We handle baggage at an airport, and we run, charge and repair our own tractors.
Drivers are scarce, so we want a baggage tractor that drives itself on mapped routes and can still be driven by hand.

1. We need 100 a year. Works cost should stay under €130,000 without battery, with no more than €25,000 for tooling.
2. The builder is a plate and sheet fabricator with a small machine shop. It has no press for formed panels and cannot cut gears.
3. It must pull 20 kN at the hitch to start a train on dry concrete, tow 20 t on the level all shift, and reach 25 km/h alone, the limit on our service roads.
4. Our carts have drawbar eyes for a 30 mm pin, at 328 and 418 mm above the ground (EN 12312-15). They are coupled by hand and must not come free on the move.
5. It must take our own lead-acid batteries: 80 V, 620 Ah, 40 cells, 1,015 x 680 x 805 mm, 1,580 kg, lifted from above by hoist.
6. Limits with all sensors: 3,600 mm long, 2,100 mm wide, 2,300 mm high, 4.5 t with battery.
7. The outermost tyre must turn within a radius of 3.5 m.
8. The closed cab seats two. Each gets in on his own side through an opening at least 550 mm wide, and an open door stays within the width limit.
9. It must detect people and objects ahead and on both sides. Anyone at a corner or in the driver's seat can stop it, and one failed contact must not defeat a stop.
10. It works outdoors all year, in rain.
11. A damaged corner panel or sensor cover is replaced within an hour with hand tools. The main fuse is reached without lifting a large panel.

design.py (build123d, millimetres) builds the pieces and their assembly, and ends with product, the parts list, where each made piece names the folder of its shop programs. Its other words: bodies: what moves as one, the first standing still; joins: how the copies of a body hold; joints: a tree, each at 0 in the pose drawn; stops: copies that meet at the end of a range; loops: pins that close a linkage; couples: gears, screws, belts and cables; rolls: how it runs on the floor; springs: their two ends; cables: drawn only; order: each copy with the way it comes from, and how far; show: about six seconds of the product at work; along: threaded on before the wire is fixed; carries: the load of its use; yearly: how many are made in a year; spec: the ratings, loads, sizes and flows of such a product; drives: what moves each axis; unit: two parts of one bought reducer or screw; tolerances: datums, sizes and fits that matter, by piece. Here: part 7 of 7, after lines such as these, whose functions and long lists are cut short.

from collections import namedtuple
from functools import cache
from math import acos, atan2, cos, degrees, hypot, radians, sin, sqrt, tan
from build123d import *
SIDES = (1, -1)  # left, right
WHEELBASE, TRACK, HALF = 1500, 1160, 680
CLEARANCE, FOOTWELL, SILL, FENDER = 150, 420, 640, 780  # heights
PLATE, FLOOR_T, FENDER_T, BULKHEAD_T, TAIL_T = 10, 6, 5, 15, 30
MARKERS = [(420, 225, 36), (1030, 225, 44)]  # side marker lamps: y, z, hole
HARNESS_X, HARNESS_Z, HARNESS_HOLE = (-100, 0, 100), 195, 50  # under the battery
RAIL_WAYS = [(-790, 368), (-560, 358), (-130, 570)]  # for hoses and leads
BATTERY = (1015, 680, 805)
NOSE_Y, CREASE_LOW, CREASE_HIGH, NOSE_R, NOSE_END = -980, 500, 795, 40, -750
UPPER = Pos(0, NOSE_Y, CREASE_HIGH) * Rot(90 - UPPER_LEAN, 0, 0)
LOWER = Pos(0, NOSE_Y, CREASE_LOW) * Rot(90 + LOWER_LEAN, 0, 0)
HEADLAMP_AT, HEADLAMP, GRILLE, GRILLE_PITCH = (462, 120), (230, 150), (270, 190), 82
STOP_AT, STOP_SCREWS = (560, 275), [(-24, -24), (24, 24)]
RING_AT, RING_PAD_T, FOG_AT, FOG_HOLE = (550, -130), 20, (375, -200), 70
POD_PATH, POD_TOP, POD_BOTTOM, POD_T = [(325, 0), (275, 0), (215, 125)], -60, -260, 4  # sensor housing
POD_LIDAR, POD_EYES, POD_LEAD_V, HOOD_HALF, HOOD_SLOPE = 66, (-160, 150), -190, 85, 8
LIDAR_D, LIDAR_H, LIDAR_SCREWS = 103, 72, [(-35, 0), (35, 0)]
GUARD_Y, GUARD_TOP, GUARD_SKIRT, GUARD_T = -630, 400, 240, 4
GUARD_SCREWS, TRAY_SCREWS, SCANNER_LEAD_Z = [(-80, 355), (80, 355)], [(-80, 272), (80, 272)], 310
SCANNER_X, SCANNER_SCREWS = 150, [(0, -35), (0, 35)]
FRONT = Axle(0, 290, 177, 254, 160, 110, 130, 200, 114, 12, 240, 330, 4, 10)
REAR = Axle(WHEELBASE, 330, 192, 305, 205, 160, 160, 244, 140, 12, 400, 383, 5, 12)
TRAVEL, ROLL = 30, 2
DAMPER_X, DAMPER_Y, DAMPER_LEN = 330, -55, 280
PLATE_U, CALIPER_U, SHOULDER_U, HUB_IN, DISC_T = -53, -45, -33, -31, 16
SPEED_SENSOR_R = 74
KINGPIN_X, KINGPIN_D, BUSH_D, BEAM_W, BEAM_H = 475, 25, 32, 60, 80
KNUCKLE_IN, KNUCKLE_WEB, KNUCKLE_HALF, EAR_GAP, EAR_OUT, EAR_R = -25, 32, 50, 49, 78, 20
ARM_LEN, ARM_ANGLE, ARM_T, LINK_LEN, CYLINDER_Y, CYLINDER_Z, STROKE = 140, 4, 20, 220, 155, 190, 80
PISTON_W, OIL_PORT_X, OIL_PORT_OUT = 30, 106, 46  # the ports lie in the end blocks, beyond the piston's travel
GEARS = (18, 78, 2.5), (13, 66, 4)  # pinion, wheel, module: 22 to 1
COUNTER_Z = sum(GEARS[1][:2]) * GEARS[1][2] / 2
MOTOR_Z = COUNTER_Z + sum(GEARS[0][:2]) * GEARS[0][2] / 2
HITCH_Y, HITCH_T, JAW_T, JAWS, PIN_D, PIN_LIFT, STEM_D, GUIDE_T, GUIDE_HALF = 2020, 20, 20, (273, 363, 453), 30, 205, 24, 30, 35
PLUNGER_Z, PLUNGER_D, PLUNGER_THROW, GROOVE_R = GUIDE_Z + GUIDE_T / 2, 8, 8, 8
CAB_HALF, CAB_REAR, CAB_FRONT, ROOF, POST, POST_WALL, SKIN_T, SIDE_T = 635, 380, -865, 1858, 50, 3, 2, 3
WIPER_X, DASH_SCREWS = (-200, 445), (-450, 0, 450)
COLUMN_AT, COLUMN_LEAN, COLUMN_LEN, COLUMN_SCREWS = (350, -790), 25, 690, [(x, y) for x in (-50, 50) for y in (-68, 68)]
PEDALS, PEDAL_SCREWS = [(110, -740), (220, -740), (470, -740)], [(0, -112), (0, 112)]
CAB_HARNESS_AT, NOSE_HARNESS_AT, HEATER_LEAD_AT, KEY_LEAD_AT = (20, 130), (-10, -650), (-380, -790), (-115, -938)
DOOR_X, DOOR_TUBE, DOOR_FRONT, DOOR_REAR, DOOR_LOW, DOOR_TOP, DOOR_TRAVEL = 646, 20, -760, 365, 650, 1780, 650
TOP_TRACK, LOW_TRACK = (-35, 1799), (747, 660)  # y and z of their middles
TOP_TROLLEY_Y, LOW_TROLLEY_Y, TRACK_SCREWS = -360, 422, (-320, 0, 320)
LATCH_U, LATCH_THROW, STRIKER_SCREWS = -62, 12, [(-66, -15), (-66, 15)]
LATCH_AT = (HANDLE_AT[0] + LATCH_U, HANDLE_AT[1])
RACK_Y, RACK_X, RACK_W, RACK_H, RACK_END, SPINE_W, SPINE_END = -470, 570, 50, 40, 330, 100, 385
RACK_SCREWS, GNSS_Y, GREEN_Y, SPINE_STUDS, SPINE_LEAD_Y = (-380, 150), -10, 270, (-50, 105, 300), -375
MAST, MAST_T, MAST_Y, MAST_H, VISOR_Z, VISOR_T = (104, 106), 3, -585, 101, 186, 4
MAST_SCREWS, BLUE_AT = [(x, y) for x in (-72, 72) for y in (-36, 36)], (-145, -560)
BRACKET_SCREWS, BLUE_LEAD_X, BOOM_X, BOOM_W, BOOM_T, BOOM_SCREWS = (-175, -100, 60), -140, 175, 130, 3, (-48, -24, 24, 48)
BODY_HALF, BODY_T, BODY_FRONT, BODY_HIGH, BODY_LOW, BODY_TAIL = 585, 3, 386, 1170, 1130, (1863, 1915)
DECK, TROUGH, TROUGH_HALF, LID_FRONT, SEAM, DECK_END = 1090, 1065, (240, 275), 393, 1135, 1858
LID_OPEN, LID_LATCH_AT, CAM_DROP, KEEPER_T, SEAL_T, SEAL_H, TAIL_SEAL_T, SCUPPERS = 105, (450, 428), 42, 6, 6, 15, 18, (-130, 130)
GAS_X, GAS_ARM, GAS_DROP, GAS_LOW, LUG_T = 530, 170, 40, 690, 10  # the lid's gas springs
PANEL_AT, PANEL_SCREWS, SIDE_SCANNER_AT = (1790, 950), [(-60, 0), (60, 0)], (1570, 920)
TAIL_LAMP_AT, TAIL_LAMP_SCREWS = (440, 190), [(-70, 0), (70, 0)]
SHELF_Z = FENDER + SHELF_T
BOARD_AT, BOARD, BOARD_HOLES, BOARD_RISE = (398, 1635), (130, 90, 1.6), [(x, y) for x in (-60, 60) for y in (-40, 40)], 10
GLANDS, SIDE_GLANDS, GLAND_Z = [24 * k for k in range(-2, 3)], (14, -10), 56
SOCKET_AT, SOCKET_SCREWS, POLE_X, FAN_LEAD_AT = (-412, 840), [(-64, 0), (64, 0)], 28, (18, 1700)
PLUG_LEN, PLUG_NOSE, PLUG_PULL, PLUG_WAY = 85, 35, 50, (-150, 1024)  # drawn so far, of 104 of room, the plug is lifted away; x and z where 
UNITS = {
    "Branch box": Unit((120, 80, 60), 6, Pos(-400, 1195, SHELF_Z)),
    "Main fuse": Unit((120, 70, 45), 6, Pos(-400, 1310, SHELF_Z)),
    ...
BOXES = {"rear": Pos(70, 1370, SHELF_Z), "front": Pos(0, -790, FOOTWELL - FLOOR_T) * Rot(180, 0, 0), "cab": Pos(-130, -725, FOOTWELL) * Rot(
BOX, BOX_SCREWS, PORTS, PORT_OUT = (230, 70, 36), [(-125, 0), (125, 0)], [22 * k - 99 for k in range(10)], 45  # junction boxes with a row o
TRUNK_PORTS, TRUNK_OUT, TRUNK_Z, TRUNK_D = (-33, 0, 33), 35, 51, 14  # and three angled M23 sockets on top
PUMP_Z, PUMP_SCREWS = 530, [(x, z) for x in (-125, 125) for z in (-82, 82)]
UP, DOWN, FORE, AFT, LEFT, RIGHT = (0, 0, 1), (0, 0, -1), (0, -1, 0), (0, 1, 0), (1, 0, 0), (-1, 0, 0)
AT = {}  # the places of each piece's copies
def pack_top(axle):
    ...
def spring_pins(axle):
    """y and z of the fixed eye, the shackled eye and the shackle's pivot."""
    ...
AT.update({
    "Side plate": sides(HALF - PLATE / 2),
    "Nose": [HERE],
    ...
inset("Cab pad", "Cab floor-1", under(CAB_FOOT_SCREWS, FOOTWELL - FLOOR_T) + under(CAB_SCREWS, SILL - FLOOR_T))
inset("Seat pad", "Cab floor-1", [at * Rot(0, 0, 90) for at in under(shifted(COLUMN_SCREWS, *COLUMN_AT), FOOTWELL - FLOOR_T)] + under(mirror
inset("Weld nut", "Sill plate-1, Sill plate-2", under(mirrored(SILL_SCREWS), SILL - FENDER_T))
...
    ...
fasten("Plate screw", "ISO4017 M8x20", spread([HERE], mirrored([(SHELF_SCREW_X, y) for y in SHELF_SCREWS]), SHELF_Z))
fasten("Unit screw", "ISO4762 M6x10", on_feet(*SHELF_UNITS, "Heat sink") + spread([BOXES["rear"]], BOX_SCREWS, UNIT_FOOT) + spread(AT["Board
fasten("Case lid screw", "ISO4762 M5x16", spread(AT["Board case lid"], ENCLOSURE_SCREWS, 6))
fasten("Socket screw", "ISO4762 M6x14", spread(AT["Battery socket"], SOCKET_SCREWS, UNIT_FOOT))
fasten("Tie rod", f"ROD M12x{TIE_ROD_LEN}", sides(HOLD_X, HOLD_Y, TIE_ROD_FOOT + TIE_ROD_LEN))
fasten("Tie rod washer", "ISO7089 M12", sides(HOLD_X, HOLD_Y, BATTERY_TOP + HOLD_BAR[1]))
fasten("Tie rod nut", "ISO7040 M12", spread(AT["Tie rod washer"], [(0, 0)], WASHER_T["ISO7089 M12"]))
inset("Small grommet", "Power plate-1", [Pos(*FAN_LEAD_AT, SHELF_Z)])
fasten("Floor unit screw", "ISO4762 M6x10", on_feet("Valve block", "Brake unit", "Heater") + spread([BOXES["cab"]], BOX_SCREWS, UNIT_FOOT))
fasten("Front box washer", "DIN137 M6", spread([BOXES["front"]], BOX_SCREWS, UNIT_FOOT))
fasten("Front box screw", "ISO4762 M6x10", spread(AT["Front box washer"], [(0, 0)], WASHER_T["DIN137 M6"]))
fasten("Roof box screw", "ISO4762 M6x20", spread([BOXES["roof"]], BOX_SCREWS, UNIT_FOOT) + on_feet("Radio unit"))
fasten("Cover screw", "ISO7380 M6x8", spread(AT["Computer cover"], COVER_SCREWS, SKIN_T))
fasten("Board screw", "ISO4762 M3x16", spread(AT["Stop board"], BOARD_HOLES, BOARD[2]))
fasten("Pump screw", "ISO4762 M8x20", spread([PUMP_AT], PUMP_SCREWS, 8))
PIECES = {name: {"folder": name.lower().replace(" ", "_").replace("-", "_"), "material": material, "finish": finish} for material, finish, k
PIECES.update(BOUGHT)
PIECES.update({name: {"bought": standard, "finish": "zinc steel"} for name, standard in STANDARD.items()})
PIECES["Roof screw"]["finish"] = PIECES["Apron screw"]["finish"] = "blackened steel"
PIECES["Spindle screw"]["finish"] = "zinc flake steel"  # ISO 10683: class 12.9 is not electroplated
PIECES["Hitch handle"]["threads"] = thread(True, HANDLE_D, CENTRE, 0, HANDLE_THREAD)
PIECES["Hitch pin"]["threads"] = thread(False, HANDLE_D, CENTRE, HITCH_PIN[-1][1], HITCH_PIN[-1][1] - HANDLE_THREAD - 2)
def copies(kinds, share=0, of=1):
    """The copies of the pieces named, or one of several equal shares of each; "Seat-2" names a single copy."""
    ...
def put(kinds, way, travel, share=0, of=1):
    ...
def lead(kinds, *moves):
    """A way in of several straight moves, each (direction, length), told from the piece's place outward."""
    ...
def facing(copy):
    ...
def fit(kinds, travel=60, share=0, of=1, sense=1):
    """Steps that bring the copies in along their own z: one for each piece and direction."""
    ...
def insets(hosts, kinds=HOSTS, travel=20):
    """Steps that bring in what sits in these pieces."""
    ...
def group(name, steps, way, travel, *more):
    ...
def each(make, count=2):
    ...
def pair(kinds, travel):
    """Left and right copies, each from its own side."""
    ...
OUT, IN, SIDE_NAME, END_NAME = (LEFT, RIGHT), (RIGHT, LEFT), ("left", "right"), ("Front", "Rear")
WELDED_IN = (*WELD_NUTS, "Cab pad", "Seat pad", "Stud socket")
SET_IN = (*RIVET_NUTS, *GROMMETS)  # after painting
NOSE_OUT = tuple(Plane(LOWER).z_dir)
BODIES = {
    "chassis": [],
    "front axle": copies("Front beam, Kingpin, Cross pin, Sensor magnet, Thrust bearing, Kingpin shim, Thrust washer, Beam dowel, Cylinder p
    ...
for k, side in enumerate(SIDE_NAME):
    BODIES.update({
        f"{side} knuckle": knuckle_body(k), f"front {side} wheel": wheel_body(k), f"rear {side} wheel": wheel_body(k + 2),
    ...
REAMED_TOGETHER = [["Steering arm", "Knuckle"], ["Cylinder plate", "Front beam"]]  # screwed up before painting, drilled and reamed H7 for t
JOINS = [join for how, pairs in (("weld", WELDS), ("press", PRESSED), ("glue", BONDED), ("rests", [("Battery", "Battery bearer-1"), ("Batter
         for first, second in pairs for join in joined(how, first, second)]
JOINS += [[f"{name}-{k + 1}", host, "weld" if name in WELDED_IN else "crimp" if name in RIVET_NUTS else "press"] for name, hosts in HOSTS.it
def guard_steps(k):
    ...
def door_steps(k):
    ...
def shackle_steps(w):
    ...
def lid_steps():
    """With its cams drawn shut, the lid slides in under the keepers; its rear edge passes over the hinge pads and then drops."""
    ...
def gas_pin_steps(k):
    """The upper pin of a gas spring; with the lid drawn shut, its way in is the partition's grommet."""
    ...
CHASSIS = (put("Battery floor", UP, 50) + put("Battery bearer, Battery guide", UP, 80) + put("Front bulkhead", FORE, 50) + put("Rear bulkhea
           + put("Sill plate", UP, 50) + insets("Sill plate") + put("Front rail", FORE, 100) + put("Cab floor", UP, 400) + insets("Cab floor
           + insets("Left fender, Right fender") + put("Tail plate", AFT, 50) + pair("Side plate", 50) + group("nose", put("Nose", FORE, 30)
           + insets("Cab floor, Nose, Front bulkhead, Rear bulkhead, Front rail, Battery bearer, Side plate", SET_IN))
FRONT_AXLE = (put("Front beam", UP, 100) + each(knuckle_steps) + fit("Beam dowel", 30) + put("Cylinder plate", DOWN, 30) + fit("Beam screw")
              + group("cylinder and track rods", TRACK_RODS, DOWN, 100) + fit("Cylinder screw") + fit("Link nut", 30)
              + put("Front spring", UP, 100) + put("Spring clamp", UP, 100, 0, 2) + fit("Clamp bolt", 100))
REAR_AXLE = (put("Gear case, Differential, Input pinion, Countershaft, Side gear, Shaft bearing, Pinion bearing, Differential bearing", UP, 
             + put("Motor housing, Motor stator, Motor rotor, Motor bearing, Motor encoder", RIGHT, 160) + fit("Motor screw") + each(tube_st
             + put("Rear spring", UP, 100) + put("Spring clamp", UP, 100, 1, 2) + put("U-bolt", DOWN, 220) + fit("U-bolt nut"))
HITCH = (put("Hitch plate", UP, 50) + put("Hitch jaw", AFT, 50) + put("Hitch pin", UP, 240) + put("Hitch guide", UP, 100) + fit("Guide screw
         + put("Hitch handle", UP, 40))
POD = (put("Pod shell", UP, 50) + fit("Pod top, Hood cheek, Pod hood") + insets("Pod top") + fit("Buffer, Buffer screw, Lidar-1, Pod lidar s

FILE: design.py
RACK = (put("Rack front", UP, 50) + put("Rack side, Rack spine", AFT, 50) + put("Left rack apron, Right rack apron", FORE, 30)
        + insets("Rack side, Rack spine", WELDED_IN) + insets("Rack front, Rack side, Rack spine", SET_IN) + put("Slot strip", UP, 20)
        + put("Rack cap-1", LEFT, 30) + put("Rack cap-2", RIGHT, 30) + put("Rack cap-3, Rack cap-4, Spine cap", AFT, 30)
        + put("Roof bracket", FORE, 50) + insets("Roof bracket") + fit("Bracket screw", 30) + put("Left boom, Right boom", FORE, 50) + fit("Boom screw", 30)
        + group("boom hood", fit("Boom hood", 90) + insets("Boom hood") + fit("Lidar-3, Boom lidar screw", 90), UP, 160) + fit("Boom hood screw", 20)
        + group("mast", put("Lidar mast", UP, 50) + put("Visor post", AFT, 200) + put("Visor", FORE, 220) + put("Lidar-2", FORE, 170) + fit("Mast lidar screw", 120) + put("Visor trim", FORE, 220), UP, 60) + fit("Mast screw", 30)
        + fit("Mode lamp, Satellite antenna, Small antenna, Large antenna, Blanking plug", 30) + put("Mode lamp nut", DOWN, 20)
        + put("Orange beacon base, Orange beacon lens", UP, 30) + put("Green beacon base, Green beacon lens", UP, 30))
LAMP_WAY = (facing("Grille-1"), -30), (AFT, 200), (UP, 400)
DASH = put("Dash", UP, 50) + fit(", ".join(["Display", *SWITCH_X, "Switch nut"]), 50) + put("Stop box-3, Stop button-3", UP, 30) + fit("Display screw", 30)
CAB = (put("Left hoop", UP, 50) + put("Cab post-1", DOWN, 50) + put("Roof bow, Screen header, Cowl, Cab sill", RIGHT, 50) + put("Cab post-2", RIGHT, 60) + put("Right hoop", RIGHT, 60) + put("Cab foot", DOWN, 30)
       + put("Roof", UP, 150) + put("Back wall", AFT, 50) + pair("Cab side", 50) + insets("Left hoop, Right hoop, Cowl, Roof, Roof bow, Back wall") + fit("Roof screw", 30) + group("dash", DASH, AFT, 200) + fit("Dash screw", 30)
       + each(lambda k: lead(f"Wiper motor-{k + 1}, Wiper spindle-{k + 1}", (facing("Wiper motor-1"), -60))) + put("Screen bead", FORE, 350) + put("Windscreen", FORE, 350)
       + fit("Work lamp, Wiper nut, Wiper arm, Pillar camera, Camera screw", 40)
       + group("roof rack", RACK, UP, 200) + fit("Rack screw, Apron screw, Junction box-4, Radio unit, Roof box screw", 30))
REAR_BODY = (put("Left body side", UP, 50) + put("Ledge-1", RIGHT, 50) + put("Tail panel, Body front, Partition", RIGHT, 50) + put("Ledge-2", UP, 50) + put("Right body side", RIGHT, 80)
             + put("Hinge pad", UP, 30) + put("Lid keeper, Keeper guide", AFT, 30) + each(lambda k: put("Body lug", IN[k], 60, k, 2)) + insets("Ledge, Partition, Right body side")
             + put("Lid seal-1", AFT, 30) + put("Lid seal-2", FORE, 20) + put("Tail seal", FORE, 40)
             + each(lambda k: put("Gas spring tube, Gas spring rod", IN[k], 40, k, 2)) + fit("Gas spring pin", 40, 0, 2)
             + each(lambda k: put("Inching panel, Rear stop button", OUT[k], 30, k, 2)) + fit("Side scanner, Tail lamp, Tail lamp screw", 30)
             + each(lambda k: lead(", ".join(copies("Panel screw", k, 2)), (IN[k], 60), (UP, 300))))
LID = (put("Battery lid", UP, 50) + put("Deck rib-1, Deck rib-2, Deck rib-3, Lid lug", DOWN, 50) + put("Rib guide", DOWN, 50) + put("Vent hood", UP, 20) + insets("Battery lid") + put("Tread plate, Handed tread plate", UP, 20, 1, 2)
       + each(lambda k: put("Lid latch, Latch handle", UP, 40, k, 2)) + fit("Latch nut", 40) + put("Latch cam", DOWN, 20) + fit("Cam screw", 20))
DECKING = (put("Deck", UP, 50) + put("Deck rib-4, Deck rib-5, Deck rib-6", DOWN, 50) + put("Tread plate, Handed tread plate", UP, 20, 0, 2)
           + each(lambda k: group(f"grab rail {k + 1}", put("Grab rail", UP, 50, k, 2) + put("Rail boot", DOWN, 50, k, 2), UP, 80)) + fit("Grab rail screw", 30))
POWER = (put("Power plate", UP, 50) + insets("Power plate") + fit(", ".join([*SHELF_UNITS, "Heat sink", "Board case", "Junction box-1"]), 150) + fit("Unit screw", 150)
         + fit("Board spacer, Stop board, Board screw, Board case lid, Case lid screw", 100) + fit("Computer cover, Cover screw", 150))
BATTERY_STEPS = (put("Battery", UP, 1000) + put("Tie rod", UP, 850) + put("Battery clamp", UP, 170) + fit("Tie rod washer, Tie rod nut", 160) + put("Battery socket", UP, 180)
                 + fit("Socket screw", 180) + lead("Battery plug", (AFT, PLUG_PULL), (UP, 200)))
ORDER = (CHASSIS + fit("Bump stop", 40, sense=-1) + lead("Power pack", (FORE, 5), (DOWN, 550)) + lead("Pump screw", (FORE, 180), (DOWN, 500))
         + fit("Valve block, Brake unit, Heater, Junction box-2, Junction box-3, Floor unit screw, Front box washer, Front box screw", 40) + each(shackle_steps, 4) + group("front axle", FRONT_AXLE, DOWN, 500) + group("rear axle", REAR_AXLE, DOWN, 650)
         + put("Spring shim", DOWN, 500) + fit("Spring bolt, Shackle bolt", 130) + fit("Spring nut, Shackle nut", 28) + put("Rebound hoop", DOWN, 400) + fit("Hoop screw", 30)
         + each(lambda k: put("Damper tube, Damper rod", FORE, 70, k, 2)) + fit("Damper pin", 80)
         + each(lambda k: put("Front tyre, Front rim, Rear tyre, Rear rim", OUT[k], 220, k, 2)) + fit("Wheel nut", 60)
         + put("Ballast", DOWN, 600) + fit("Ballast bolt", 80) + group("hitch", HITCH, AFT, 50) + fit("Hitch bolt", 70) + group("power plate", POWER, UP, 120) + fit("Plate screw", 30)
         + each(lambda k: lead(f"Headlamp-{k + 1}, Headlamp insert-{k + 1}", *LAMP_WAY)) + fit("Grille, Grille screw", 30) + lead("Headlamp nut", *LAMP_WAY) + each(lambda k: put(f"Stop box-{k + 1}, Stop button-{k + 1}", facing("Grille-1"), 30))
         + fit("Stop box screw, Left wing, Right wing, Wing screw, Load ring", 30) + fit("Fog lamp, Round marker, Long marker") + group("sensor pod", POD, NOSE_OUT, 60) + fit("Pod screw", 30)
         + each(guard_steps) + each(lambda k: put("Kick panel", IN[k], 30, k, 2)) + fit("Kick screw, Pedal, Pedal screw, Door guide, Door guide screw", 30) + lead("Steering column, Column switch, Steering wheel", (UP, 60), (AFT, 60), (UP, 800)) + fit("Column screw", 30)
         + group("cab", CAB, UP, 1000) + lead("Cab screw", (UP, 300), (FORE, 200)) + lead("Cab foot screw", (UP, 300), (AFT, 300))
         + each(lambda k: lead(f"Seat-{k + 1}", (UP, 40), (OUT[k], 700)) + fit("Seat screw", 40, k, 2)) + put("Cowl seal", FORE, 80) + put("Left mirror arm, Left mirror", LEFT, 40) + put("Right mirror arm, Right mirror", RIGHT, 40) + fit("Mirror screw", 30)
         + each(door_steps) + fit("Rear window", 40) + group("rear body", REAR_BODY, UP, 560) + fit("Body screw, Window guard, Window guard screw", 30) + BATTERY_STEPS
         + lid_steps() + each(gas_pin_steps)
         + group("deck", DECKING, UP, 130) + fit("Deck screw", 30) + each(lambda k: put("Hinge leaf, Hinge flap", UP, 60, k, 2)) + fit("Hinge screw", 60) + fit("Fuse hatch, Hatch screw", 30))


# ---------------------------------------------------------------- Axes


def joint(name, kind, on, moves, at, axis, limits=None, **more):
    return {"name": name, "type": kind, "on": on, "moves": moves, "at": list(at), "axis": list(axis), **({"range": limits} if limits else {}), **more}


JOINTS = [joint(f"{name} suspension", "turn-slide", "chassis", f"{name} axle", (0, axle.y, pack_top(axle)), UP, {"slide": [-TRAVEL, TRAVEL], "turn": [-ROLL, ROLL]}, about=list(AFT))
          for name, axle in (("front", FRONT), ("rear", REAR))]
JOINTS += [
    joint("steering", "slide", "front axle", "steering rod", CYLINDER_AT.position, LEFT, [-STROKE, STROKE]),
    joint("differential", "hinge", "rear axle", "differential", AXLE_AT.position, LEFT),
    joint("countershaft", "hinge", "rear axle", "countershaft", (50, REAR.y, REAR.radius + COUNTER_Z), LEFT),
    joint("rotor", "hinge", "rear axle", "rotor", MOTOR_AT.position, LEFT),
    joint("steering wheel", "hinge", "chassis", "steering wheel", AT["Steering wheel"][0].position, facing("Steering wheel-1")),
    joint("hitch lock", "slide", "chassis", "hitch lock", AT["Plunger pin"][0].position, LEFT, [0, PLUNGER_THROW]),
    joint("hitch pin", "slide", "chassis", "hitch pin", (0, HITCH_Y, JAWS[-1]), UP, [0, PIN_LIFT], after={"hitch lock": PLUNGER_THROW}, holds_by=["Plunger pin-1", "Hitch pin-1"]),
    # Two gas springs balance the lid's 42 N m: it rises by itself from a few degrees, and stays open on their end stops
    joint("battery lid", "hinge", "chassis", "battery lid", (0, *LID_AXIS), RIGHT, [0, LID_OPEN], after={f"{side} lid latch": 90 for side in SIDE_NAME}, holds_by=["Latch cam-1", "Lid keeper-1"]),
    joint("battery plug", "slide", "chassis", "battery plug", (*SOCKET_AT, BRIDGE_Z + SOCKET[2] / 2), AFT, [0, PLUG_PULL], comes_out=True,
          after={"battery lid": LID_OPEN, **{f"{side} lid latch": 90 for side in SIDE_NAME}}),
]
LOOPS = []

for k, (side, s) in enumerate(zip(SIDE_NAME, SIDES)):
    JOINTS += [
        joint(f"{side} kingpin", "hinge", "front axle", f"{side} knuckle", KINGPINS[k].position, UP, sorted([s * LOCK[0], -s * LOCK[1]])),
        joint(f"{side} link", "hinge", "steering rod", f"{side} link", AT["Rod ball"][k].position, UP),  # a ball joint
        joint(f"front {side} wheel", "hinge", f"{side} knuckle", f"front {side} wheel", FRONT_ENDS[k].position, LEFT),
        joint(f"rear {side} wheel", "hinge", "rear axle", f"rear {side} wheel", REAR_ENDS[k].position, LEFT),
        joint(f"{side} damper eye", "hinge", "front axle", f"{side} damper tube", AT["Damper tube"][k].position, AFT),
        joint(f"{side} damper", "slide", f"{side} damper tube", f"{side} damper rod", (s * DAMPER_X, DAMPER_Y, FRONT.radius + 150), UP, [-TRAVEL - 20, TRAVEL]),
        joint(f"{side} door", "slide", "chassis", f"{side} door", (s * DOOR_X, LOW_TROLLEY_Y, LOW_TRACK[1]), AFT, [0, DOOR_TRAVEL],
              after={f"{side} latch": LATCH_THROW}, holds_by=[f"Latch bolt-{k + 1}", f"Door striker-{k + 1}"]),
        joint(f"{side} latch", "slide", f"{side} door", f"{side} latch", (s * DOOR_X, *LATCH_AT), OUT[k], [0, LATCH_THROW]),
        joint(f"wiper {k + 1}", "hinge", "chassis", f"wiper {k + 1}", WIPERS[k].position, facing("Wiper motor-1"), [0, 85]),
        joint(f"{side} mirror", "ball", "chassis", f"{side} mirror", MIRRORS[k].position, UP, dict.fromkeys(("tilt", "lean", "turn"), [-MIRROR_RANGE, MIRROR_RANGE]),
              holds_by=[f"{side.title()} mirror arm-1", f"{side.title()} mirror-1"]),
        joint(f"{side} lid latch", "hinge", "battery lid", f"{side} lid latch", LID_LATCHES[k].position, (0, 0, -s), [0, 90]),
        joint(f"{side} gas eye", "hinge", "chassis", f"{side} gas rod", AT["Gas spring rod"][k].position, LEFT),
        joint(f"{side} gas spring", "slide", f"{side} gas rod", f"{side} gas tube", (s * GAS_X, SEAM - GAS_ARM, GAS_LOW + 50), UP, [0, GAS_STROKE]),
    ]
    LOOPS += [{"between": [f"{side} link", f"{side} knuckle"], "at": [*LINK_PINS[k], BALL_Z], "axis": list(UP)},
              {"between": [f"{side} damper rod", "chassis"], "at": [s * DAMPER_X, DAMPER_Y, FRONT.radius + DAMPER_LEN], "axis": list(AFT)},
              {"between": [f"{side} gas tube", "battery lid"], "at": [s * GAS_X, SEAM - GAS_ARM, GAS_LOW + GAS_LEN], "axis": list(LEFT)}]


# ---------------------------------------------------------------- Cables and hoses

HIGH, SIGNAL, HOSE = "#e8641c plastic", "#1c1c1e plastic", "black rubber"
_ = None  # a coordinate that stays as it was


def on(frame, x, y, z):
    return tuple((frame * Pos(x, y, z)).position)


def port(box, side, k):
    """The mouth of a junction box's socket: side and count go along the vehicle's axes."""
    mouths = [on(BOXES[box], x, y * PORT_OUT, BOX[2] / 2) for x in PORTS for y in SIDES]
    across = 1 if box in ("rear", "front") else 0
    return sorted((p for p in mouths if side * (p[across] - tuple(BOXES[box].position)[across]) > 0), key=lambda p: p[1 - across])[k]


def trunk(box, k, out=0):
    """The mouth of a junction box's M23 socket, or a place so far before it."""
    return on(BOXES[box], TRUNK_PORTS[k], -TRUNK_OUT - out, TRUNK_Z)


def cable(d, finish, *corners):
    """Straight runs through the corners, with bends of 3.5 diameters. After a body's name the cable goes on there, across a free loop."""
    runs, through = [] if isinstance(corners[0], str) else [("chassis", [])], []
    for corner in corners:
        if isinstance(corner, str):
            runs.append((corner, []))
        else:
            runs[-1][1].append(Vector([tuple(runs[-1][1][-1])[k] if v is None else v for k, v in enumerate(corner)]))
    for body, spots in runs:
        ways = [(b - a).normalized() for a, b in zip(spots, spots[1:])]
        marks = [(spots[0], ways[0])]
        for spot, before, after in zip(spots[1:], ways, ways[1:]):
            reach = 3.5 * d * tan(radians(before.get_angle(after)) / 2)
            marks += [(spot - before * reach, before), (spot + after * reach, after)]
        marks.append((spots[-1], ways[-1]))
        through += [[body, [round(v, 1) for v in p], [round(v, 3) for v in way]] for k, (p, way) in enumerate(marks) if not k or (p - marks[k - 1][0]).length > 1]
    return [{"d": d, "finish": finish, "through": through}]


def top(name, x, y):
    """A place on a unit's terminals, from the unit's middle."""
    return on(UNITS[name].at, x, y, UNITS[name].size[2])


def from_board(k):
    """From a plug in the stop board's front row out through its gland."""
    x, y = BOARD_AT[0] + GLANDS[k], BOARD_AT[1] - 33
    return (x, y, PLUG_Z), (x, y, SHELF_Z + GLAND_Z)


def from_side(k):
    """From a plug at the stop board's edge out through its gland."""
    x, y = BOARD_AT[0] - 54, BOARD_AT[1] + SIDE_GLANDS[k]
    return (x, y, PLUG_Z), (x, y, SHELF_Z + GLAND_Z)


def up_the_nose(x, z):
    """From the foot of the toe wall up the nose's inner face, as far as the upper crease."""
    return (x, on(LOWER, 0, z - CREASE_LOW, -PLATE - 5)[1], z), (x, NOSE_Y + PLATE + 4, CREASE_LOW), (x, NOSE_Y + PLATE + 4, CREASE_HIGH)


def to_dash(x, unit_x, lane, layer=0, depth=SWITCH_LEN):
    """On up the nose, along under the cowl in its own lane and layer, and into a unit on the dash."""
    z, end = DASH_AT.position.Z - POST - 5 - 7 * layer, on(DASH_AT, unit_x, DASH_Y, SKIN_T - depth)
    return (x, on(UPPER, 0, z - CREASE_HIGH, -PLATE - 5)[1], z), (_, DASH_AT.position.Y + 20 - 7 * lane, _), (unit_x, _, _), (_, end[1], _), end


def pole(s, y):
    return SOCKET_AT[0] + s * POLE_X, SOCKET_AT[1] + y, BRIDGE_Z + SOCKET[2] / 2


def end_post(k):
    """The free post of the battery's first or last cell."""
    return CELLS[k][0], BATTERY_AT.position.Y + CELLS[k][1] + CELL_POST, CELL_TOP


def radio(s, y):
    """A socket in one side of the radio unit."""
    return s * UNITS["Radio unit"].size[1] / 2, UNITS["Radio unit"].at.position.Y + y, ROOF - 28


CELL_TOP, LANE, DUCT, STUD_END, CEILING = BATTERY_AT.position.Z + BATTERY[2] - 45, 400, HARNESS_Z - 5, RACK_TOP - 12, ROOF - BOX[2] / 2
LOW_WAY, HIGH_WAY, PLUG_Z, BOX_Z = RAIL_WAYS[0], RAIL_WAYS[2], AT["Stop board"][0].position.Z + 14, FOOTWELL + BOX[2] / 2

# 80 V rail, isolated from the chassis, 385 A at full power, which the inverter limits to 600 A: battery - 640 A plug - 400 A fuse - main contactor - traction inverter, in 95 mm2 silicone cable;
#   the inverter feeds the traction motor's three phases (370 A rated, 1020 A for the seconds of peak torque) and its heat sink's fans.
#   The plug lies under the lid: drawn, it isolates the tractor and frees the battery for the charger.
#   Ahead of the main contactor, so that the hand wheel still steers after an emergency stop, a 100 A branch goes to the branch box, plus and minus in 25 mm2 each. There the key switch closes the key contactor,
#   which feeds the pump inverter (35 A, fused at 50), the heater (19 A, at 25, with its own switch on the dash) and the converter (12 A, at 16). With the key off all are dead.
# 24 V rail, 33 A: converter, floating on the backup battery. It feeds the stop board (2.2 A), the computers (4 A), and through the rear junction box and two hybrid trunks
#   (24 V in 4 mm2, Ethernet, CAN and both stop channels) the front box (14 A with the cab box) and the roof box (6 A). The trunks, the rear box's supply and the
#   brake unit's lead (8.3 A) end in M23 plugs of 30 A; no M12 socket carries more than 4 A.
# Motor encoder and winding sensor: traction inverter. Wheel speed sensors, rear parking actuators, side scanners, inching stations, tail and side lamps: rear box.
# Steering angle sensors, steering valve, brake unit, front parking actuators, safety scanners, low lidar, camera, sounder and position lamps: front box.
# Treadles, column levers, mode, parking and lamp switches, reset button, display, headlamps and three stop buttons: cab box.
# Roof lidars, pillar cameras, radio unit, beacons, wipers and work lamp: roof box. Antennas: radio unit, by coaxial leads.
# Two pulsed outputs of the safety controller feed the two channels of the five stop buttons. Each channel holds two force-guided relays of the stop board, and every load is switched
#   by one channel on its plus and by the other on its minus: the main contactor (J3), the brake unit's hold input (J4), the inverter's two torque-off inputs (J5) and the
#   shut-off valve ahead of the proportional steering valve (J7). When either channel drops, the contactor opens, the inverter stops, the brake closes and only the hand wheel can steer.
#   The relays' and the contactor's break contacts report back in series (J6), and a welded one bars a restart; else the reset button on the dash allows it.
# Plugs, hose ends and the ties that hold the runs to the chassis are not drawn
CABLES = (
    cable(16, HIGH, pole(-1, -55), pole(-1, -75), (_, 705, BRIDGE_Z), (_, 560, _), end_post(0))
    + cable(16, HIGH, pole(1, -55), pole(1, -75), (_, 705, BRIDGE_Z), (_, 605, _), (end_post(-1)[0], _, _), (_, 1010, _), end_post(-1))
    + cable(16, HIGH, "battery plug", pole(-1, 140), pole(-1, 160), "chassis", (PLUG_WAY[0] - 10, 1122, PLUG_WAY[1]), (_, 1195, _), (*top("Main fuse", -40, -15)[:2], _), top("Main fuse", -40, -15))
    + cable(16, HIGH, "battery plug", pole(1, 140), pole(1, 146), "chassis", (PLUG_WAY[0] + 10, 1100, PLUG_WAY[1]), (_, 1225, _), (*top("Main fuse", 16, -15)[:2], _), top("Main fuse", 16, -15))
    + cable(16, HIGH, top("Main fuse", -40, 15), (_, _, 965), (_, 1440, _), top("Main contactor", -40, -10))
    + cable(16, HIGH, top("Main contactor", -10, 18), (_, _, 975), (-264, 1635, _), top("Traction inverter", -104, -100))
    + cable(16, HIGH, top("Main fuse", 16, 15), (_, _, 1000), (-226, 1635, _), top("Traction inverter", -66, -100))
    + cable(10, HIGH, top("Main fuse", -12, -10), (_, _, 900), (_, 1215, _), top("Branch box", -12, 20))
    + cable(10, HIGH, top("Main fuse", 42, -10), (_, _, 900), (_, 1215, _), top("Branch box", 42, 20))
    + cable(10, HIGH, top("Branch box", -42, 20), (_, _, 920), (-490, 1260, _), (_, 1600, _), (-465, 1660, _), top("Pump inverter", -40, -60))
    + cable(12, HIGH, top("Pump inverter", 20, -80), (_, _, 922), (-300, 1560, _), (-90, 1340, _), (_, 1170, _), (_, _, DUCT), (_, 275, _), (_, _, 380), (_, 309, 430), (_, _, PUMP_Z - 62))
    + cable(8, HIGH, top("Branch box", 42, -2), (_, _, 885), (-270, 1290, _), (280, _, _), (_, 1245, 900), (_, 1190, _), top("Converter", -70, -20))
    + cable(8, HIGH, top("Branch box", 42, -22), (_, _, 878), (-110, 1180, _), (_, _, DUCT), (_, 250, _), (-150, 230, LANE), (_, -250, _), (-155, -330, LOW_WAY[1] - 12), (_, LOW_WAY[0], _),
            (HEATER_LEAD_AT[0], _, _), (_, _, FOOTWELL))
    + cable(5, HIGH, top("Branch box", 15, -28), (_, _, 895), (-100, 1157, _), (_, _, DUCT - 11), (_, 225, _), (-120, 200, LANE), (_, -280, _), (KEY_LEAD_AT[0], -385, 345), (_, KEY_LEAD_AT[1], _),
            (_, _, 440), *up_the_nose(KEY_LEAD_AT[0], 440)[1:], *to_dash(KEY_LEAD_AT[0], SWITCH_X["Key switch"], 0, 1))
    + cable(4, SIGNAL, top("Heater", 90, -60), (_, _, 660), (_, NOSE_Y + PLATE + 4, _), (_, _, CREASE_HIGH), *to_dash(top("Heater", 90, 0)[0], SWITCH_X["Heater switch"], 0))
    + cable(6, SIGNAL, top("Traction inverter", -120, -56), (_, _, 945), (-375, 1680, _), top("Pump inverter", 50, -40))
    + cable(5, SIGNAL, top("Traction inverter", 120, -56), (_, _, 930), (*FAN_LEAD_AT, _), (_, _, 735), on(UNITS["Heat sink"].at, 140, 35, 45))
    + cable(6, SIGNAL, top("Traction inverter", -30, -105), (_, _, 955), (-215, 1190, _), (_, _, 600), "rear axle", (-306, 1320, 570), (_, _, REAR.radius + MOTOR_Z), (_, 1468, _))
    + cable(8, SIGNAL, top("Converter", 70, -10), (_, _, 955), (_, 1320, _), top("Backup battery", 70, -30))
    + cable(8, SIGNAL, top("Backup battery", -85, 0), (_, _, 955), (*trunk("rear", 2, 35)[:2], _), trunk("rear", 2, 35), trunk("rear", 2))
    + cable(6, SIGNAL, top("Backup battery", -65, 0), (_, _, 970), (225, 1450, _), (_, _, 890), (_, 1700, _), top("Navigation computer", 30, -55))
    + cable(6, SIGNAL, top("Navigation computer", -5, -55), (_, _, 890), (_, 1610, _), top("Ethernet switch", 30, 0))
    + cable(6, SIGNAL, top("Navigation computer", 70, -20), (_, _, 890), (400, 1785, _), top("Safety controller", 2, 5))
    + cable(6, SIGNAL, top("Ethernet switch", -35, 0), (_, _, 860), (_, 1490, _), (37, 1470, SHELF_Z + 18), port("rear", 1, 3))
    + cable(6, SIGNAL, top("Safety controller", -20, -25), (_, _, 896), (_, 1495, _), (59, _, _), (_, _, SHELF_Z + 18), port("rear", 1, 4))
    + cable(6, SIGNAL, top("Safety controller", 10, -25), (_, _, 896), (_, 1480, _), (300, _, 955), (-135, 1530, _), (_, 1630, _), top("Traction inverter", 25, -105))
    + cable(6, SIGNAL, *from_board(0), (_, 1440, _), (_, _, 950), (_, 1350, _), top("Backup battery", 0, 0))  # J1
    + cable(6, SIGNAL, *from_board(1), (_, 1480, _), (300, 1465, 865), (81, _, _), (_, _, SHELF_Z + 18), port("rear", 1, 5))  # J2
    + cable(6, SIGNAL, *from_board(2), (_, 1460, _), (_, _, 935), (-385, 1475, _), top("Main contactor", 15, 25))  # J3
    + cable(6, SIGNAL, *from_board(3), (_, 1424, _), (215, _, _), (_, 1320, _), (100, 1240, _), (_, 1185, _), (_, _, DUCT), (_, 235, _), (45, 230, LANE), (_, -280, _), (25, -370, 375), (_, -420, _))  # J4
    + cable(6, SIGNAL, *from_board(4), (_, 1505, _), (_, _, 942), (-155, _, _), (_, 1630, _), top("Traction inverter", 5, -105))  # J5
    + cable(6, SIGNAL, *from_side(0), (275, _, _), (_, _, 900), (360, 1755, _), top("Safety controller", -38, -25))  # J6
    + cable(6, SIGNAL, *from_side(1), (270, _, _), (_, 1580, _), (205, 1515, _), (_, 1470, 830), (_, 1325, _), (88, 1245, _), (_, 1185, _), (_, _, DUCT), (_, 290, _), (_, _, 250), (95, 362, 300), (_, _, 335), (70, _, _))  # J7
    + cable(TRUNK_D, SIGNAL, trunk("rear", 0), (_, 1200, _), (_, _, 400), (-10, 1170, 300), (_, _, DUCT), (_, 268, _), (_, _, 300), (_, 170, LANE), (_, -280, _), (-135, -370, 320), (_, -600, _),
            trunk("front", 0, 60), trunk("front", 0))
    + cable(TRUNK_D, SIGNAL, trunk("rear", 1), (_, 1200, _), (_, _, 400), (10, 1170, 300), (_, _, DUCT), (_, 268, _), (_, _, 300), (*CAB_HARNESS_AT, 430), (_, _, 690), (_, 345, _), (560, _, _), (_, _, 1785),
            (_, 220, _), (200, -70, 1795), trunk("roof", 0, 90), trunk("roof", 0))
    + cable(12, SIGNAL, trunk("front", 1), (_, NOSE_HARNESS_AT[1], _), (_, _, trunk("cab", 2)[2]), trunk("cab", 2, 45), trunk("cab", 2))
    + cable(12, SIGNAL, trunk("front", 2), (_, -580, _))
    + cable(6, SIGNAL, port("front", 1, 2), (_, -732, _), (_, -712, 372), (-170, -680, _), (_, -330, _), (_, -250, LANE), (_, 290, _), (_, 350, 355), (-70, _, _))
    + cable(6, SIGNAL, port("front", -1, 4), (_, -900, _), on(LOWER, 0, POD_LEAD_V + 6, -45), on(LOWER, 0, POD_LEAD_V + 6, POD_LIDAR), on(LOWER, 0, POD_TOP - LIDAR_H, POD_LIDAR))
    + cable(5, SIGNAL, port("cab", 1, 3), (-41, _, _), *up_the_nose(-41, BOX_Z), *to_dash(-41, DISPLAY_X, 0, 2, 0))
    + cable(6, SIGNAL, port("cab", 1, 6), (-17, _, _), (_, -912, _), (COLUMN_AT[0], _, _), on(COLUMN_FOOT * COLUMN, 0, -54, 5), on(COLUMN_FOOT * COLUMN, 0, -46, 160),
            on(COLUMN_FOOT * COLUMN, 0, -COLUMN_D / 2 - 4, 220), on(COLUMN_FOOT * COLUMN, 0, -COLUMN_D / 2 - 4, STALK_Z - 25))
    + cable(5, SIGNAL, port("roof", -1, 0), (-80, _, _), (_, SPINE_LEAD_Y, _), (-4, _, _), (_, _, RACK_MID), (_, MAST_Y, _), (_, _, BRACKET_TOP + MAST_H))
    + cable(5, SIGNAL, port("roof", 1, 0), (80, _, _), (_, SPINE_LEAD_Y, _), (5, _, _), (_, _, RACK_MID), (_, RACK_Y, _), (BOOM_X, _, _), (_, -540, _),
            on(BOOM_HOOD, 0, 110, -14), on(BOOM_HOOD, 0, LIDAR_D / 2 - 10, -14))
    + cable(4, SIGNAL, port("roof", -1, 1), (-95, _, _), (_, SPINE_LEAD_Y - 7, _), (-2, _, _), (_, _, RACK_MID - 6), (_, RACK_Y, _), (BLUE_LEAD_X, _, RACK_MID + 4), (_, BLUE_AT[1] + 39, _))
    + cable(4, SIGNAL, port("roof", -1, 6), (-140, _, _), (_, 250, _), (-WORK_LAMP_AT[0], _, _), (_, 310, WORK_LAMP_AT[1]), on(BACK_WALL, *WORK_LAMP_AT, -20))

    + cable(4, SIGNAL, port("roof", -1, 7), (-105, _, _), (_, SPINE_STUDS[2], _), (0, _, _), (_, _, STUD_END))
    + cable(6, SIGNAL, port("roof", 1, 5), (80, _, _), (_, _, 1795), (_, 170, _), (_, *radio(1, 40)[1:]), radio(1, 40))
    + cable(4, SIGNAL, port("roof", 1, 8), (200, _, _), (_, GREEN_Y, _), (RACK_X, _, _), (_, _, STUD_END))
)
for k in range(3):  # motor phases and treadles
    CABLES += (cable(16, HIGH, top("Traction inverter", 40 + 35 * k, -80), (_, _, 990), (-186 + 30 * k, 1200, _), (_, _, 600), "rear axle", (-186 + 30 * k, 1370, 545), (_, _, REAR.radius + MOTOR_Z - 45))
               + cable(4, SIGNAL, port("cab", 1, k), (-65 + 8 * k, _, _), (_, -898 + 8 * k, FOOTWELL + 8), (PEDALS[2 - k][0] + 14, _, _), (_, PEDALS[k][1] - 50, _)))
for k, (x, depth) in enumerate([*((SWITCH_X[name], SWITCH_LEN) for name in ("Lamp switch", "Parking switch", "Mode switch", "Reset button")), (DASH_STOP_X, 0)]):
    CABLES += cable(5, SIGNAL, port("cab", -1, k), (-195 - 7 * k, _, _), *up_the_nose(-195 - 7 * k, BOX_Z), *to_dash(-195 - 7 * k, x, 4 - k, 0, depth))
for k, (side, s) in enumerate(zip(SIDE_NAME, SIDES)):
    n = lambda count: 9 - count if s > 0 else count  # sockets counted from this side's end
    knuckle, piston, caliper_y = f"{side} knuckle", s * (TRACK / 2 - 88), REAR.y + 10 - REAR.disc / 2
    CABLES += (
        cable(5, SIGNAL, port("rear", -1, n(0)), (_, 1255, _), (_, _, 740), (s * 250, _, 680), (_, _, 400), "rear axle", (s * 250, 1380, 380), (_, _, 410), (_, 1640, _), (_, _, REAR.radius),
              (s * 468, _, _), (_, REAR.y + SPEED_SENSOR_R, _), (s * (TRACK / 2 + PLATE_U - 40), _, _))
        + cable(6, SIGNAL, port("rear", -1, n(1)), (_, 1265, _), (_, _, 720), (s * 275, _, 650), (_, _, 330), "rear axle", (s * 275, caliper_y - 12, 295), (_, _, 322), (piston, _, _))
        + cable(8, HOSE, (s * 50, -420, 340), (_, -395, _), (s * 70, -300, LANE - 5), (_, 250, _), (s * 100, 240, 300), (_, 300, DUCT + 16), (_, 1160, _), (s * 300, _, _), (_, _, 340),
                "rear axle", (s * 300, caliper_y - 12, 372), (_, _, 340), (piston, _, _))
        + cable(4, SIGNAL, port("rear", -1, n(2)), (_, 1180, _), (_, _, 400), (s * 118, 1135, HARNESS_Z), (_, 1050, _), (_, 750, 185), (s * 630, _, _), (_, MARKERS[1][0] + 8, MARKERS[1][1]), (s * (HALF - 22), _, _))
        + cable(4, SIGNAL, (s * (HALF - 22), MARKERS[1][0] - 8, MARKERS[1][1]), (s * 640, _, _), (_, MARKERS[0][0], _), (s * (HALF - 22), _, _))
        + cable(5, SIGNAL, port("rear", 1, n(0)), (_, 1436, _), (_, _, 1048), (s * 510, _, _), on(TAIL_PANEL, -s * TAIL_LAMP_AT[0], TAIL_LAMP_AT[1], -50), on(TAIL_PANEL, -s * TAIL_LAMP_AT[0], TAIL_LAMP_AT[1], 0))
        + cable(5, SIGNAL, port("rear", 1, n(1)), (_, 1443, _), (_, _, 1040), (s * 530, _, _), (_, *PANEL_AT), (s * BODY_HALF, _, _))
        + cable(6, SIGNAL, port("rear", 1, n(2)), (_, 1450, _), (_, _, 1032), (s * 545, _, _), (_, *SIDE_SCANNER_AT), (s * BODY_HALF, _, _))
        # To each knuckle three loops hang from the rail, and end near the kingpin's axis: a sixth longer than their span, which full lock and travel lengthen by a twelfth
        + cable(5, SIGNAL, port("front", 1, n(0)), (_, -710, _), (s * 183, _, _), (_, -385, _), (_, -260, HIGH_WAY[1] + 12), (_, HIGH_WAY[0], _), (s * 355, _, _), (_, _, 520), (s * 296, -185, 490), (_, -230, 432),
                knuckle, (s * 452, -12, 430), (s * 430, 0, FRONT.radius + EAR_OUT + 12), (s * (KINGPIN_X - 19), _, _))
        + cable(6, SIGNAL, port("front", 1, n(1)), (_, -700, _), (s * 173, _, _), (_, -385, _), (_, -260, HIGH_WAY[1]), (_, HIGH_WAY[0] + 10, _), (s * 335, _, _), (s * 296, -215, 490), (_, -250, 410),
                knuckle, (s * 444, -32, 415), (s * 460, -80, FRONT.radius), (piston, _, _))
        + cable(8, HOSE, (s * 85, -420, 385), (_, -370, _), (_, -250, HIGH_WAY[1] - 8), (_, HIGH_WAY[0] - 8, _), (s * 318, _, _), (s * 296, -235, 535), (_, -272, 395),
                knuckle, (s * 442, -48, 400), (s * 458, -98, FRONT.radius), (piston, _, _))
        + cable(12, HOSE, (s * 15, 272, PUMP_Z - 62), (_, _, 368), (_, 320, _))
        + cable(10, HOSE, (s * 45, 320, 335), (_, 305, _), "front axle", (s * 33, 72, 275), (_, _, CYLINDER_Z), (s * OIL_PORT_X, _, _), (_, CYLINDER_Y - OIL_PORT_OUT, _))
        + cable(6, SIGNAL, port("front", -1, n(0)), (_, -915, _), (s * 600, _, _), (_, GUARD_Y, SCANNER_LEAD_Z), (s * 730, _, _), (_, _, 265), (s * (HALF + SCANNER_X - 60), _, _))
        + cable(4, SIGNAL, port("front", -1, n(1)), (_, -925, _), (s * 320, _, 385), on(LOWER, s * FOG_AT[0], FOG_AT[1] + 50, -80), on(LOWER, s * FOG_AT[0], FOG_AT[1], -80), on(LOWER, s * FOG_AT[0], FOG_AT[1], -45))
        + cable(4, SIGNAL, port("front", -1, n(3)), (_, -890, _), on(LOWER, s * 8, POD_LEAD_V - 6, -45), on(LOWER, s * 8, POD_LEAD_V - 6, 25), on(POD_DECK, -s * abs(POD_EYES[k]), 13, -100), on(POD_DECK, -s * abs(POD_EYES[k]), 13, 18),
                on(POD_DECK, -s * abs(POD_EYES[k]), 28 + 4 * k, 18))
        + cable(6, SIGNAL, port("cab", s, 5 + k), ((-25, -237)[k], _, _), *up_the_nose((-25, -237)[k], BOX_Z)[:2], (_, _, 690), (s * 300, -955, 725), on(UPPER, s * HEADLAMP_AT[0], -40, -45), on(UPPER, s * HEADLAMP_AT[0], 47, -45))
        + cable(5, SIGNAL, port("cab", s, 4 + k), ((-33, -230)[k], _, _), *up_the_nose((-33, -230)[k], BOX_Z)[:2], (_, _, 710), (s * 300, -955, 745), on(UPPER, s * 625, -60, -40), on(UPPER, s * 625, STOP_AT[1], -40), on(UPPER, s * STOP_AT[0], STOP_AT[1], -40),
                on(UPPER, s * STOP_AT[0], STOP_AT[1], 0))
        + cable(5, SIGNAL, radio(s, 0), (s * 300, _, _), (_, GNSS_Y, _), (s * RACK_X, _, _), (_, _, STUD_END))
        + cable(5, SIGNAL, radio(s, -40), (s * 75, _, _), (_, SPINE_STUDS[k], _), (0, _, _), (_, _, STUD_END))
        + cable(4, SIGNAL, port("roof", s, 3), (s * 560, _, _), (_, -400, 1790), (_, -520, 1760), on(PILLAR_CAMERAS[k], -s * 40, 30, -85), on(PILLAR_CAMERAS[k], 0, 0, -75), on(PILLAR_CAMERAS[k], 0, 0, 0))
        + cable(5, SIGNAL, port("roof", -s, 2), (WIPER_X[k] - 170, _, _), (_, -380, on(WIPERS[k], 0, 0, -36)[2]), on(WIPERS[k], -170, 0, -36), on(WIPERS[k], -110, 0, -36))
    )
    for b in (-6, 6):  # pressure, return and both work lines of the hand metering unit
        a = 6 * s
        CABLES += cable(10, HOSE, (70, 350 + a, 355 + b), (146 + a, _, _), (_, 200, LANE + b), (_, -250, _), (_, -330, LOW_WAY[1] + b), (_, LOW_WAY[0] + a, _), (COLUMN_AT[0] - b, _, _), (_, _, FOOTWELL))

product = {
    "name": "Driverless electric baggage tractor",
    "yearly": 100,
    "pieces": PIECES,
    "bodies": BODIES,
    "joins": JOINS,
    "tolerances": {"together": REAMED_TOGETHER},
    "joints": JOINTS,
    "loops": LOOPS,
    "couples": [
        {"follows": "rear left wheel", "drive": "differential", "ratio": 1, "between": ["Side gear-1", "Differential-1"], "unit": True},  # in a bend the two wheels differ
        {"follows": "rear right wheel", "drive": "differential", "ratio": 1, "between": ["Side gear-2", "Differential-1"], "unit": True},
        {"follows": "countershaft", "drive": "differential", "ratio": -GEARS[1][1] / GEARS[1][0], "between": ["Countershaft-1", "Differential-1"], "unit": True},
        {"follows": "rotor", "drive": "countershaft", "ratio": -GEARS[0][1] / GEARS[0][0], "between": ["Input pinion-1", "Countershaft-1"], "unit": True},
    ],
    "stops": [
        {"joint": "steering", "at": -STROKE, "between": ["Lock stop screw-1", "Front beam-1"]},
        {"joint": "steering", "at": STROKE, "between": ["Lock stop screw-2", "Front beam-1"]},
        {"joint": "front suspension.slide", "at": TRAVEL, "between": ["Spring clamp-1", "Bump stop-1"]},
        {"joint": "rear suspension.slide", "at": TRAVEL, "between": ["Spring clamp-3", "Bump stop-3"]},
        {"joint": "rear suspension.slide", "at": -TRAVEL, "between": ["Axle tube-1", "Rebound hoop-1"]},
        {"joint": "hitch pin", "at": 0, "between": ["Hitch pin-1", "Hitch jaw-3"]},
        {"joint": "hitch pin", "at": PIN_LIFT, "between": ["Hitch pin-1", "Hitch guide-1"]},
        {"joint": "battery lid", "at": LID_OPEN, "between": ["Gas spring tube-1", "Gas spring rod-1"]},
    ],
    "springs": [{"copy": f"{end} spring-{k + 1}", "from": ["chassis", [s * axle.spring_x, *spring_pins(axle)[0]]], "to": [f"{end.lower()} axle", [s * axle.spring_x, axle.y, pack_top(axle)]]}
                for end, axle in zip(END_NAME, (FRONT, REAR)) for k, s in enumerate(SIDES)],
    # 110 N m rated (370 A) and 330 peak (1020 A), through 22:1 at 95%; the cylinder has 1810 mm2 at 100 and 120 bar, and needs 12.2 kN at full lock against 600 N m at each kingpin
    # The traction drive's brake is the pair of rear parking calipers
    "drives": [
        {"joint": "differential", "by": ["Motor stator-1", "Motor rotor-1"], "rated": 2300, "peak": 6900, "speed": 1200, "brake": True},
        {"joint": "steering", "by": ["Steering cylinder-1", "Steering rod-1"], "rated": 18100, "peak": 21700, "speed": 40},
        *({"joint": f"wiper {n}", "by": [f"Wiper motor-{n}", f"Wiper spindle-{n}"], "rated": 6, "peak": 18, "speed": 130} for n in (1, 2)),
    ],
    "rolls": {"along": list(FORE), "wheels": [[f"{end.lower()} {side} wheel", f"{end} tyre-{k + 1}"] for end in END_NAME for k, side in enumerate(SIDE_NAME)], "driven_by": "rear left wheel"},
    "cables": CABLES,
    "order": ORDER,
    "show": [
        {"move": {"left latch": LATCH_THROW, "hitch lock": PLUNGER_THROW, "left lid latch": 90, "right lid latch": 90}, "seconds": 0.2},
        {"move": {"hitch pin": PIN_LIFT, "left door": DOOR_TRAVEL, "battery lid": LID_OPEN}, "seconds": 0.8},
        {"move": {"hitch pin": 0, "left door": 0, "battery lid": 0}, "seconds": 0.8},
        {"move": {"left latch": 0, "hitch lock": 0, "left lid latch": 0, "right lid latch": 0}, "seconds": 0.2},
        {"light": True, "seconds": 0.3},
        {"move": {"differential": 270, "wiper 1": 85, "wiper 2": 85}, "seconds": 1.7},
        {"move": {"steering": -STROKE, "steering wheel": 650, "wiper 1": 0, "wiper 2": 0}, "seconds": 1},
        {"move": {"steering": STROKE, "steering wheel": -650}, "seconds": 1.4},
        {"move": {"steering": 0, "steering wheel": 0, "differential": 400}, "seconds": 1},
    ],
    "carries": [{"on": ["Seat-1"], "newtons": 1000}, {"on": ["Seat-2"], "newtons": 1000}, {"on": ["Deck-1"], "newtons": 1000}],
    "spec": {"size": [1840, 3200, 2050], "grams": 3900000, "volts": 80, "watts": 27000, "hot": {"Heater-1": 55},
             "loads": [{"on": "Hitch pin-1", "newtons": 20000, "way": list(AFT), "at": [0, HITCH_Y, 328]}]},
}
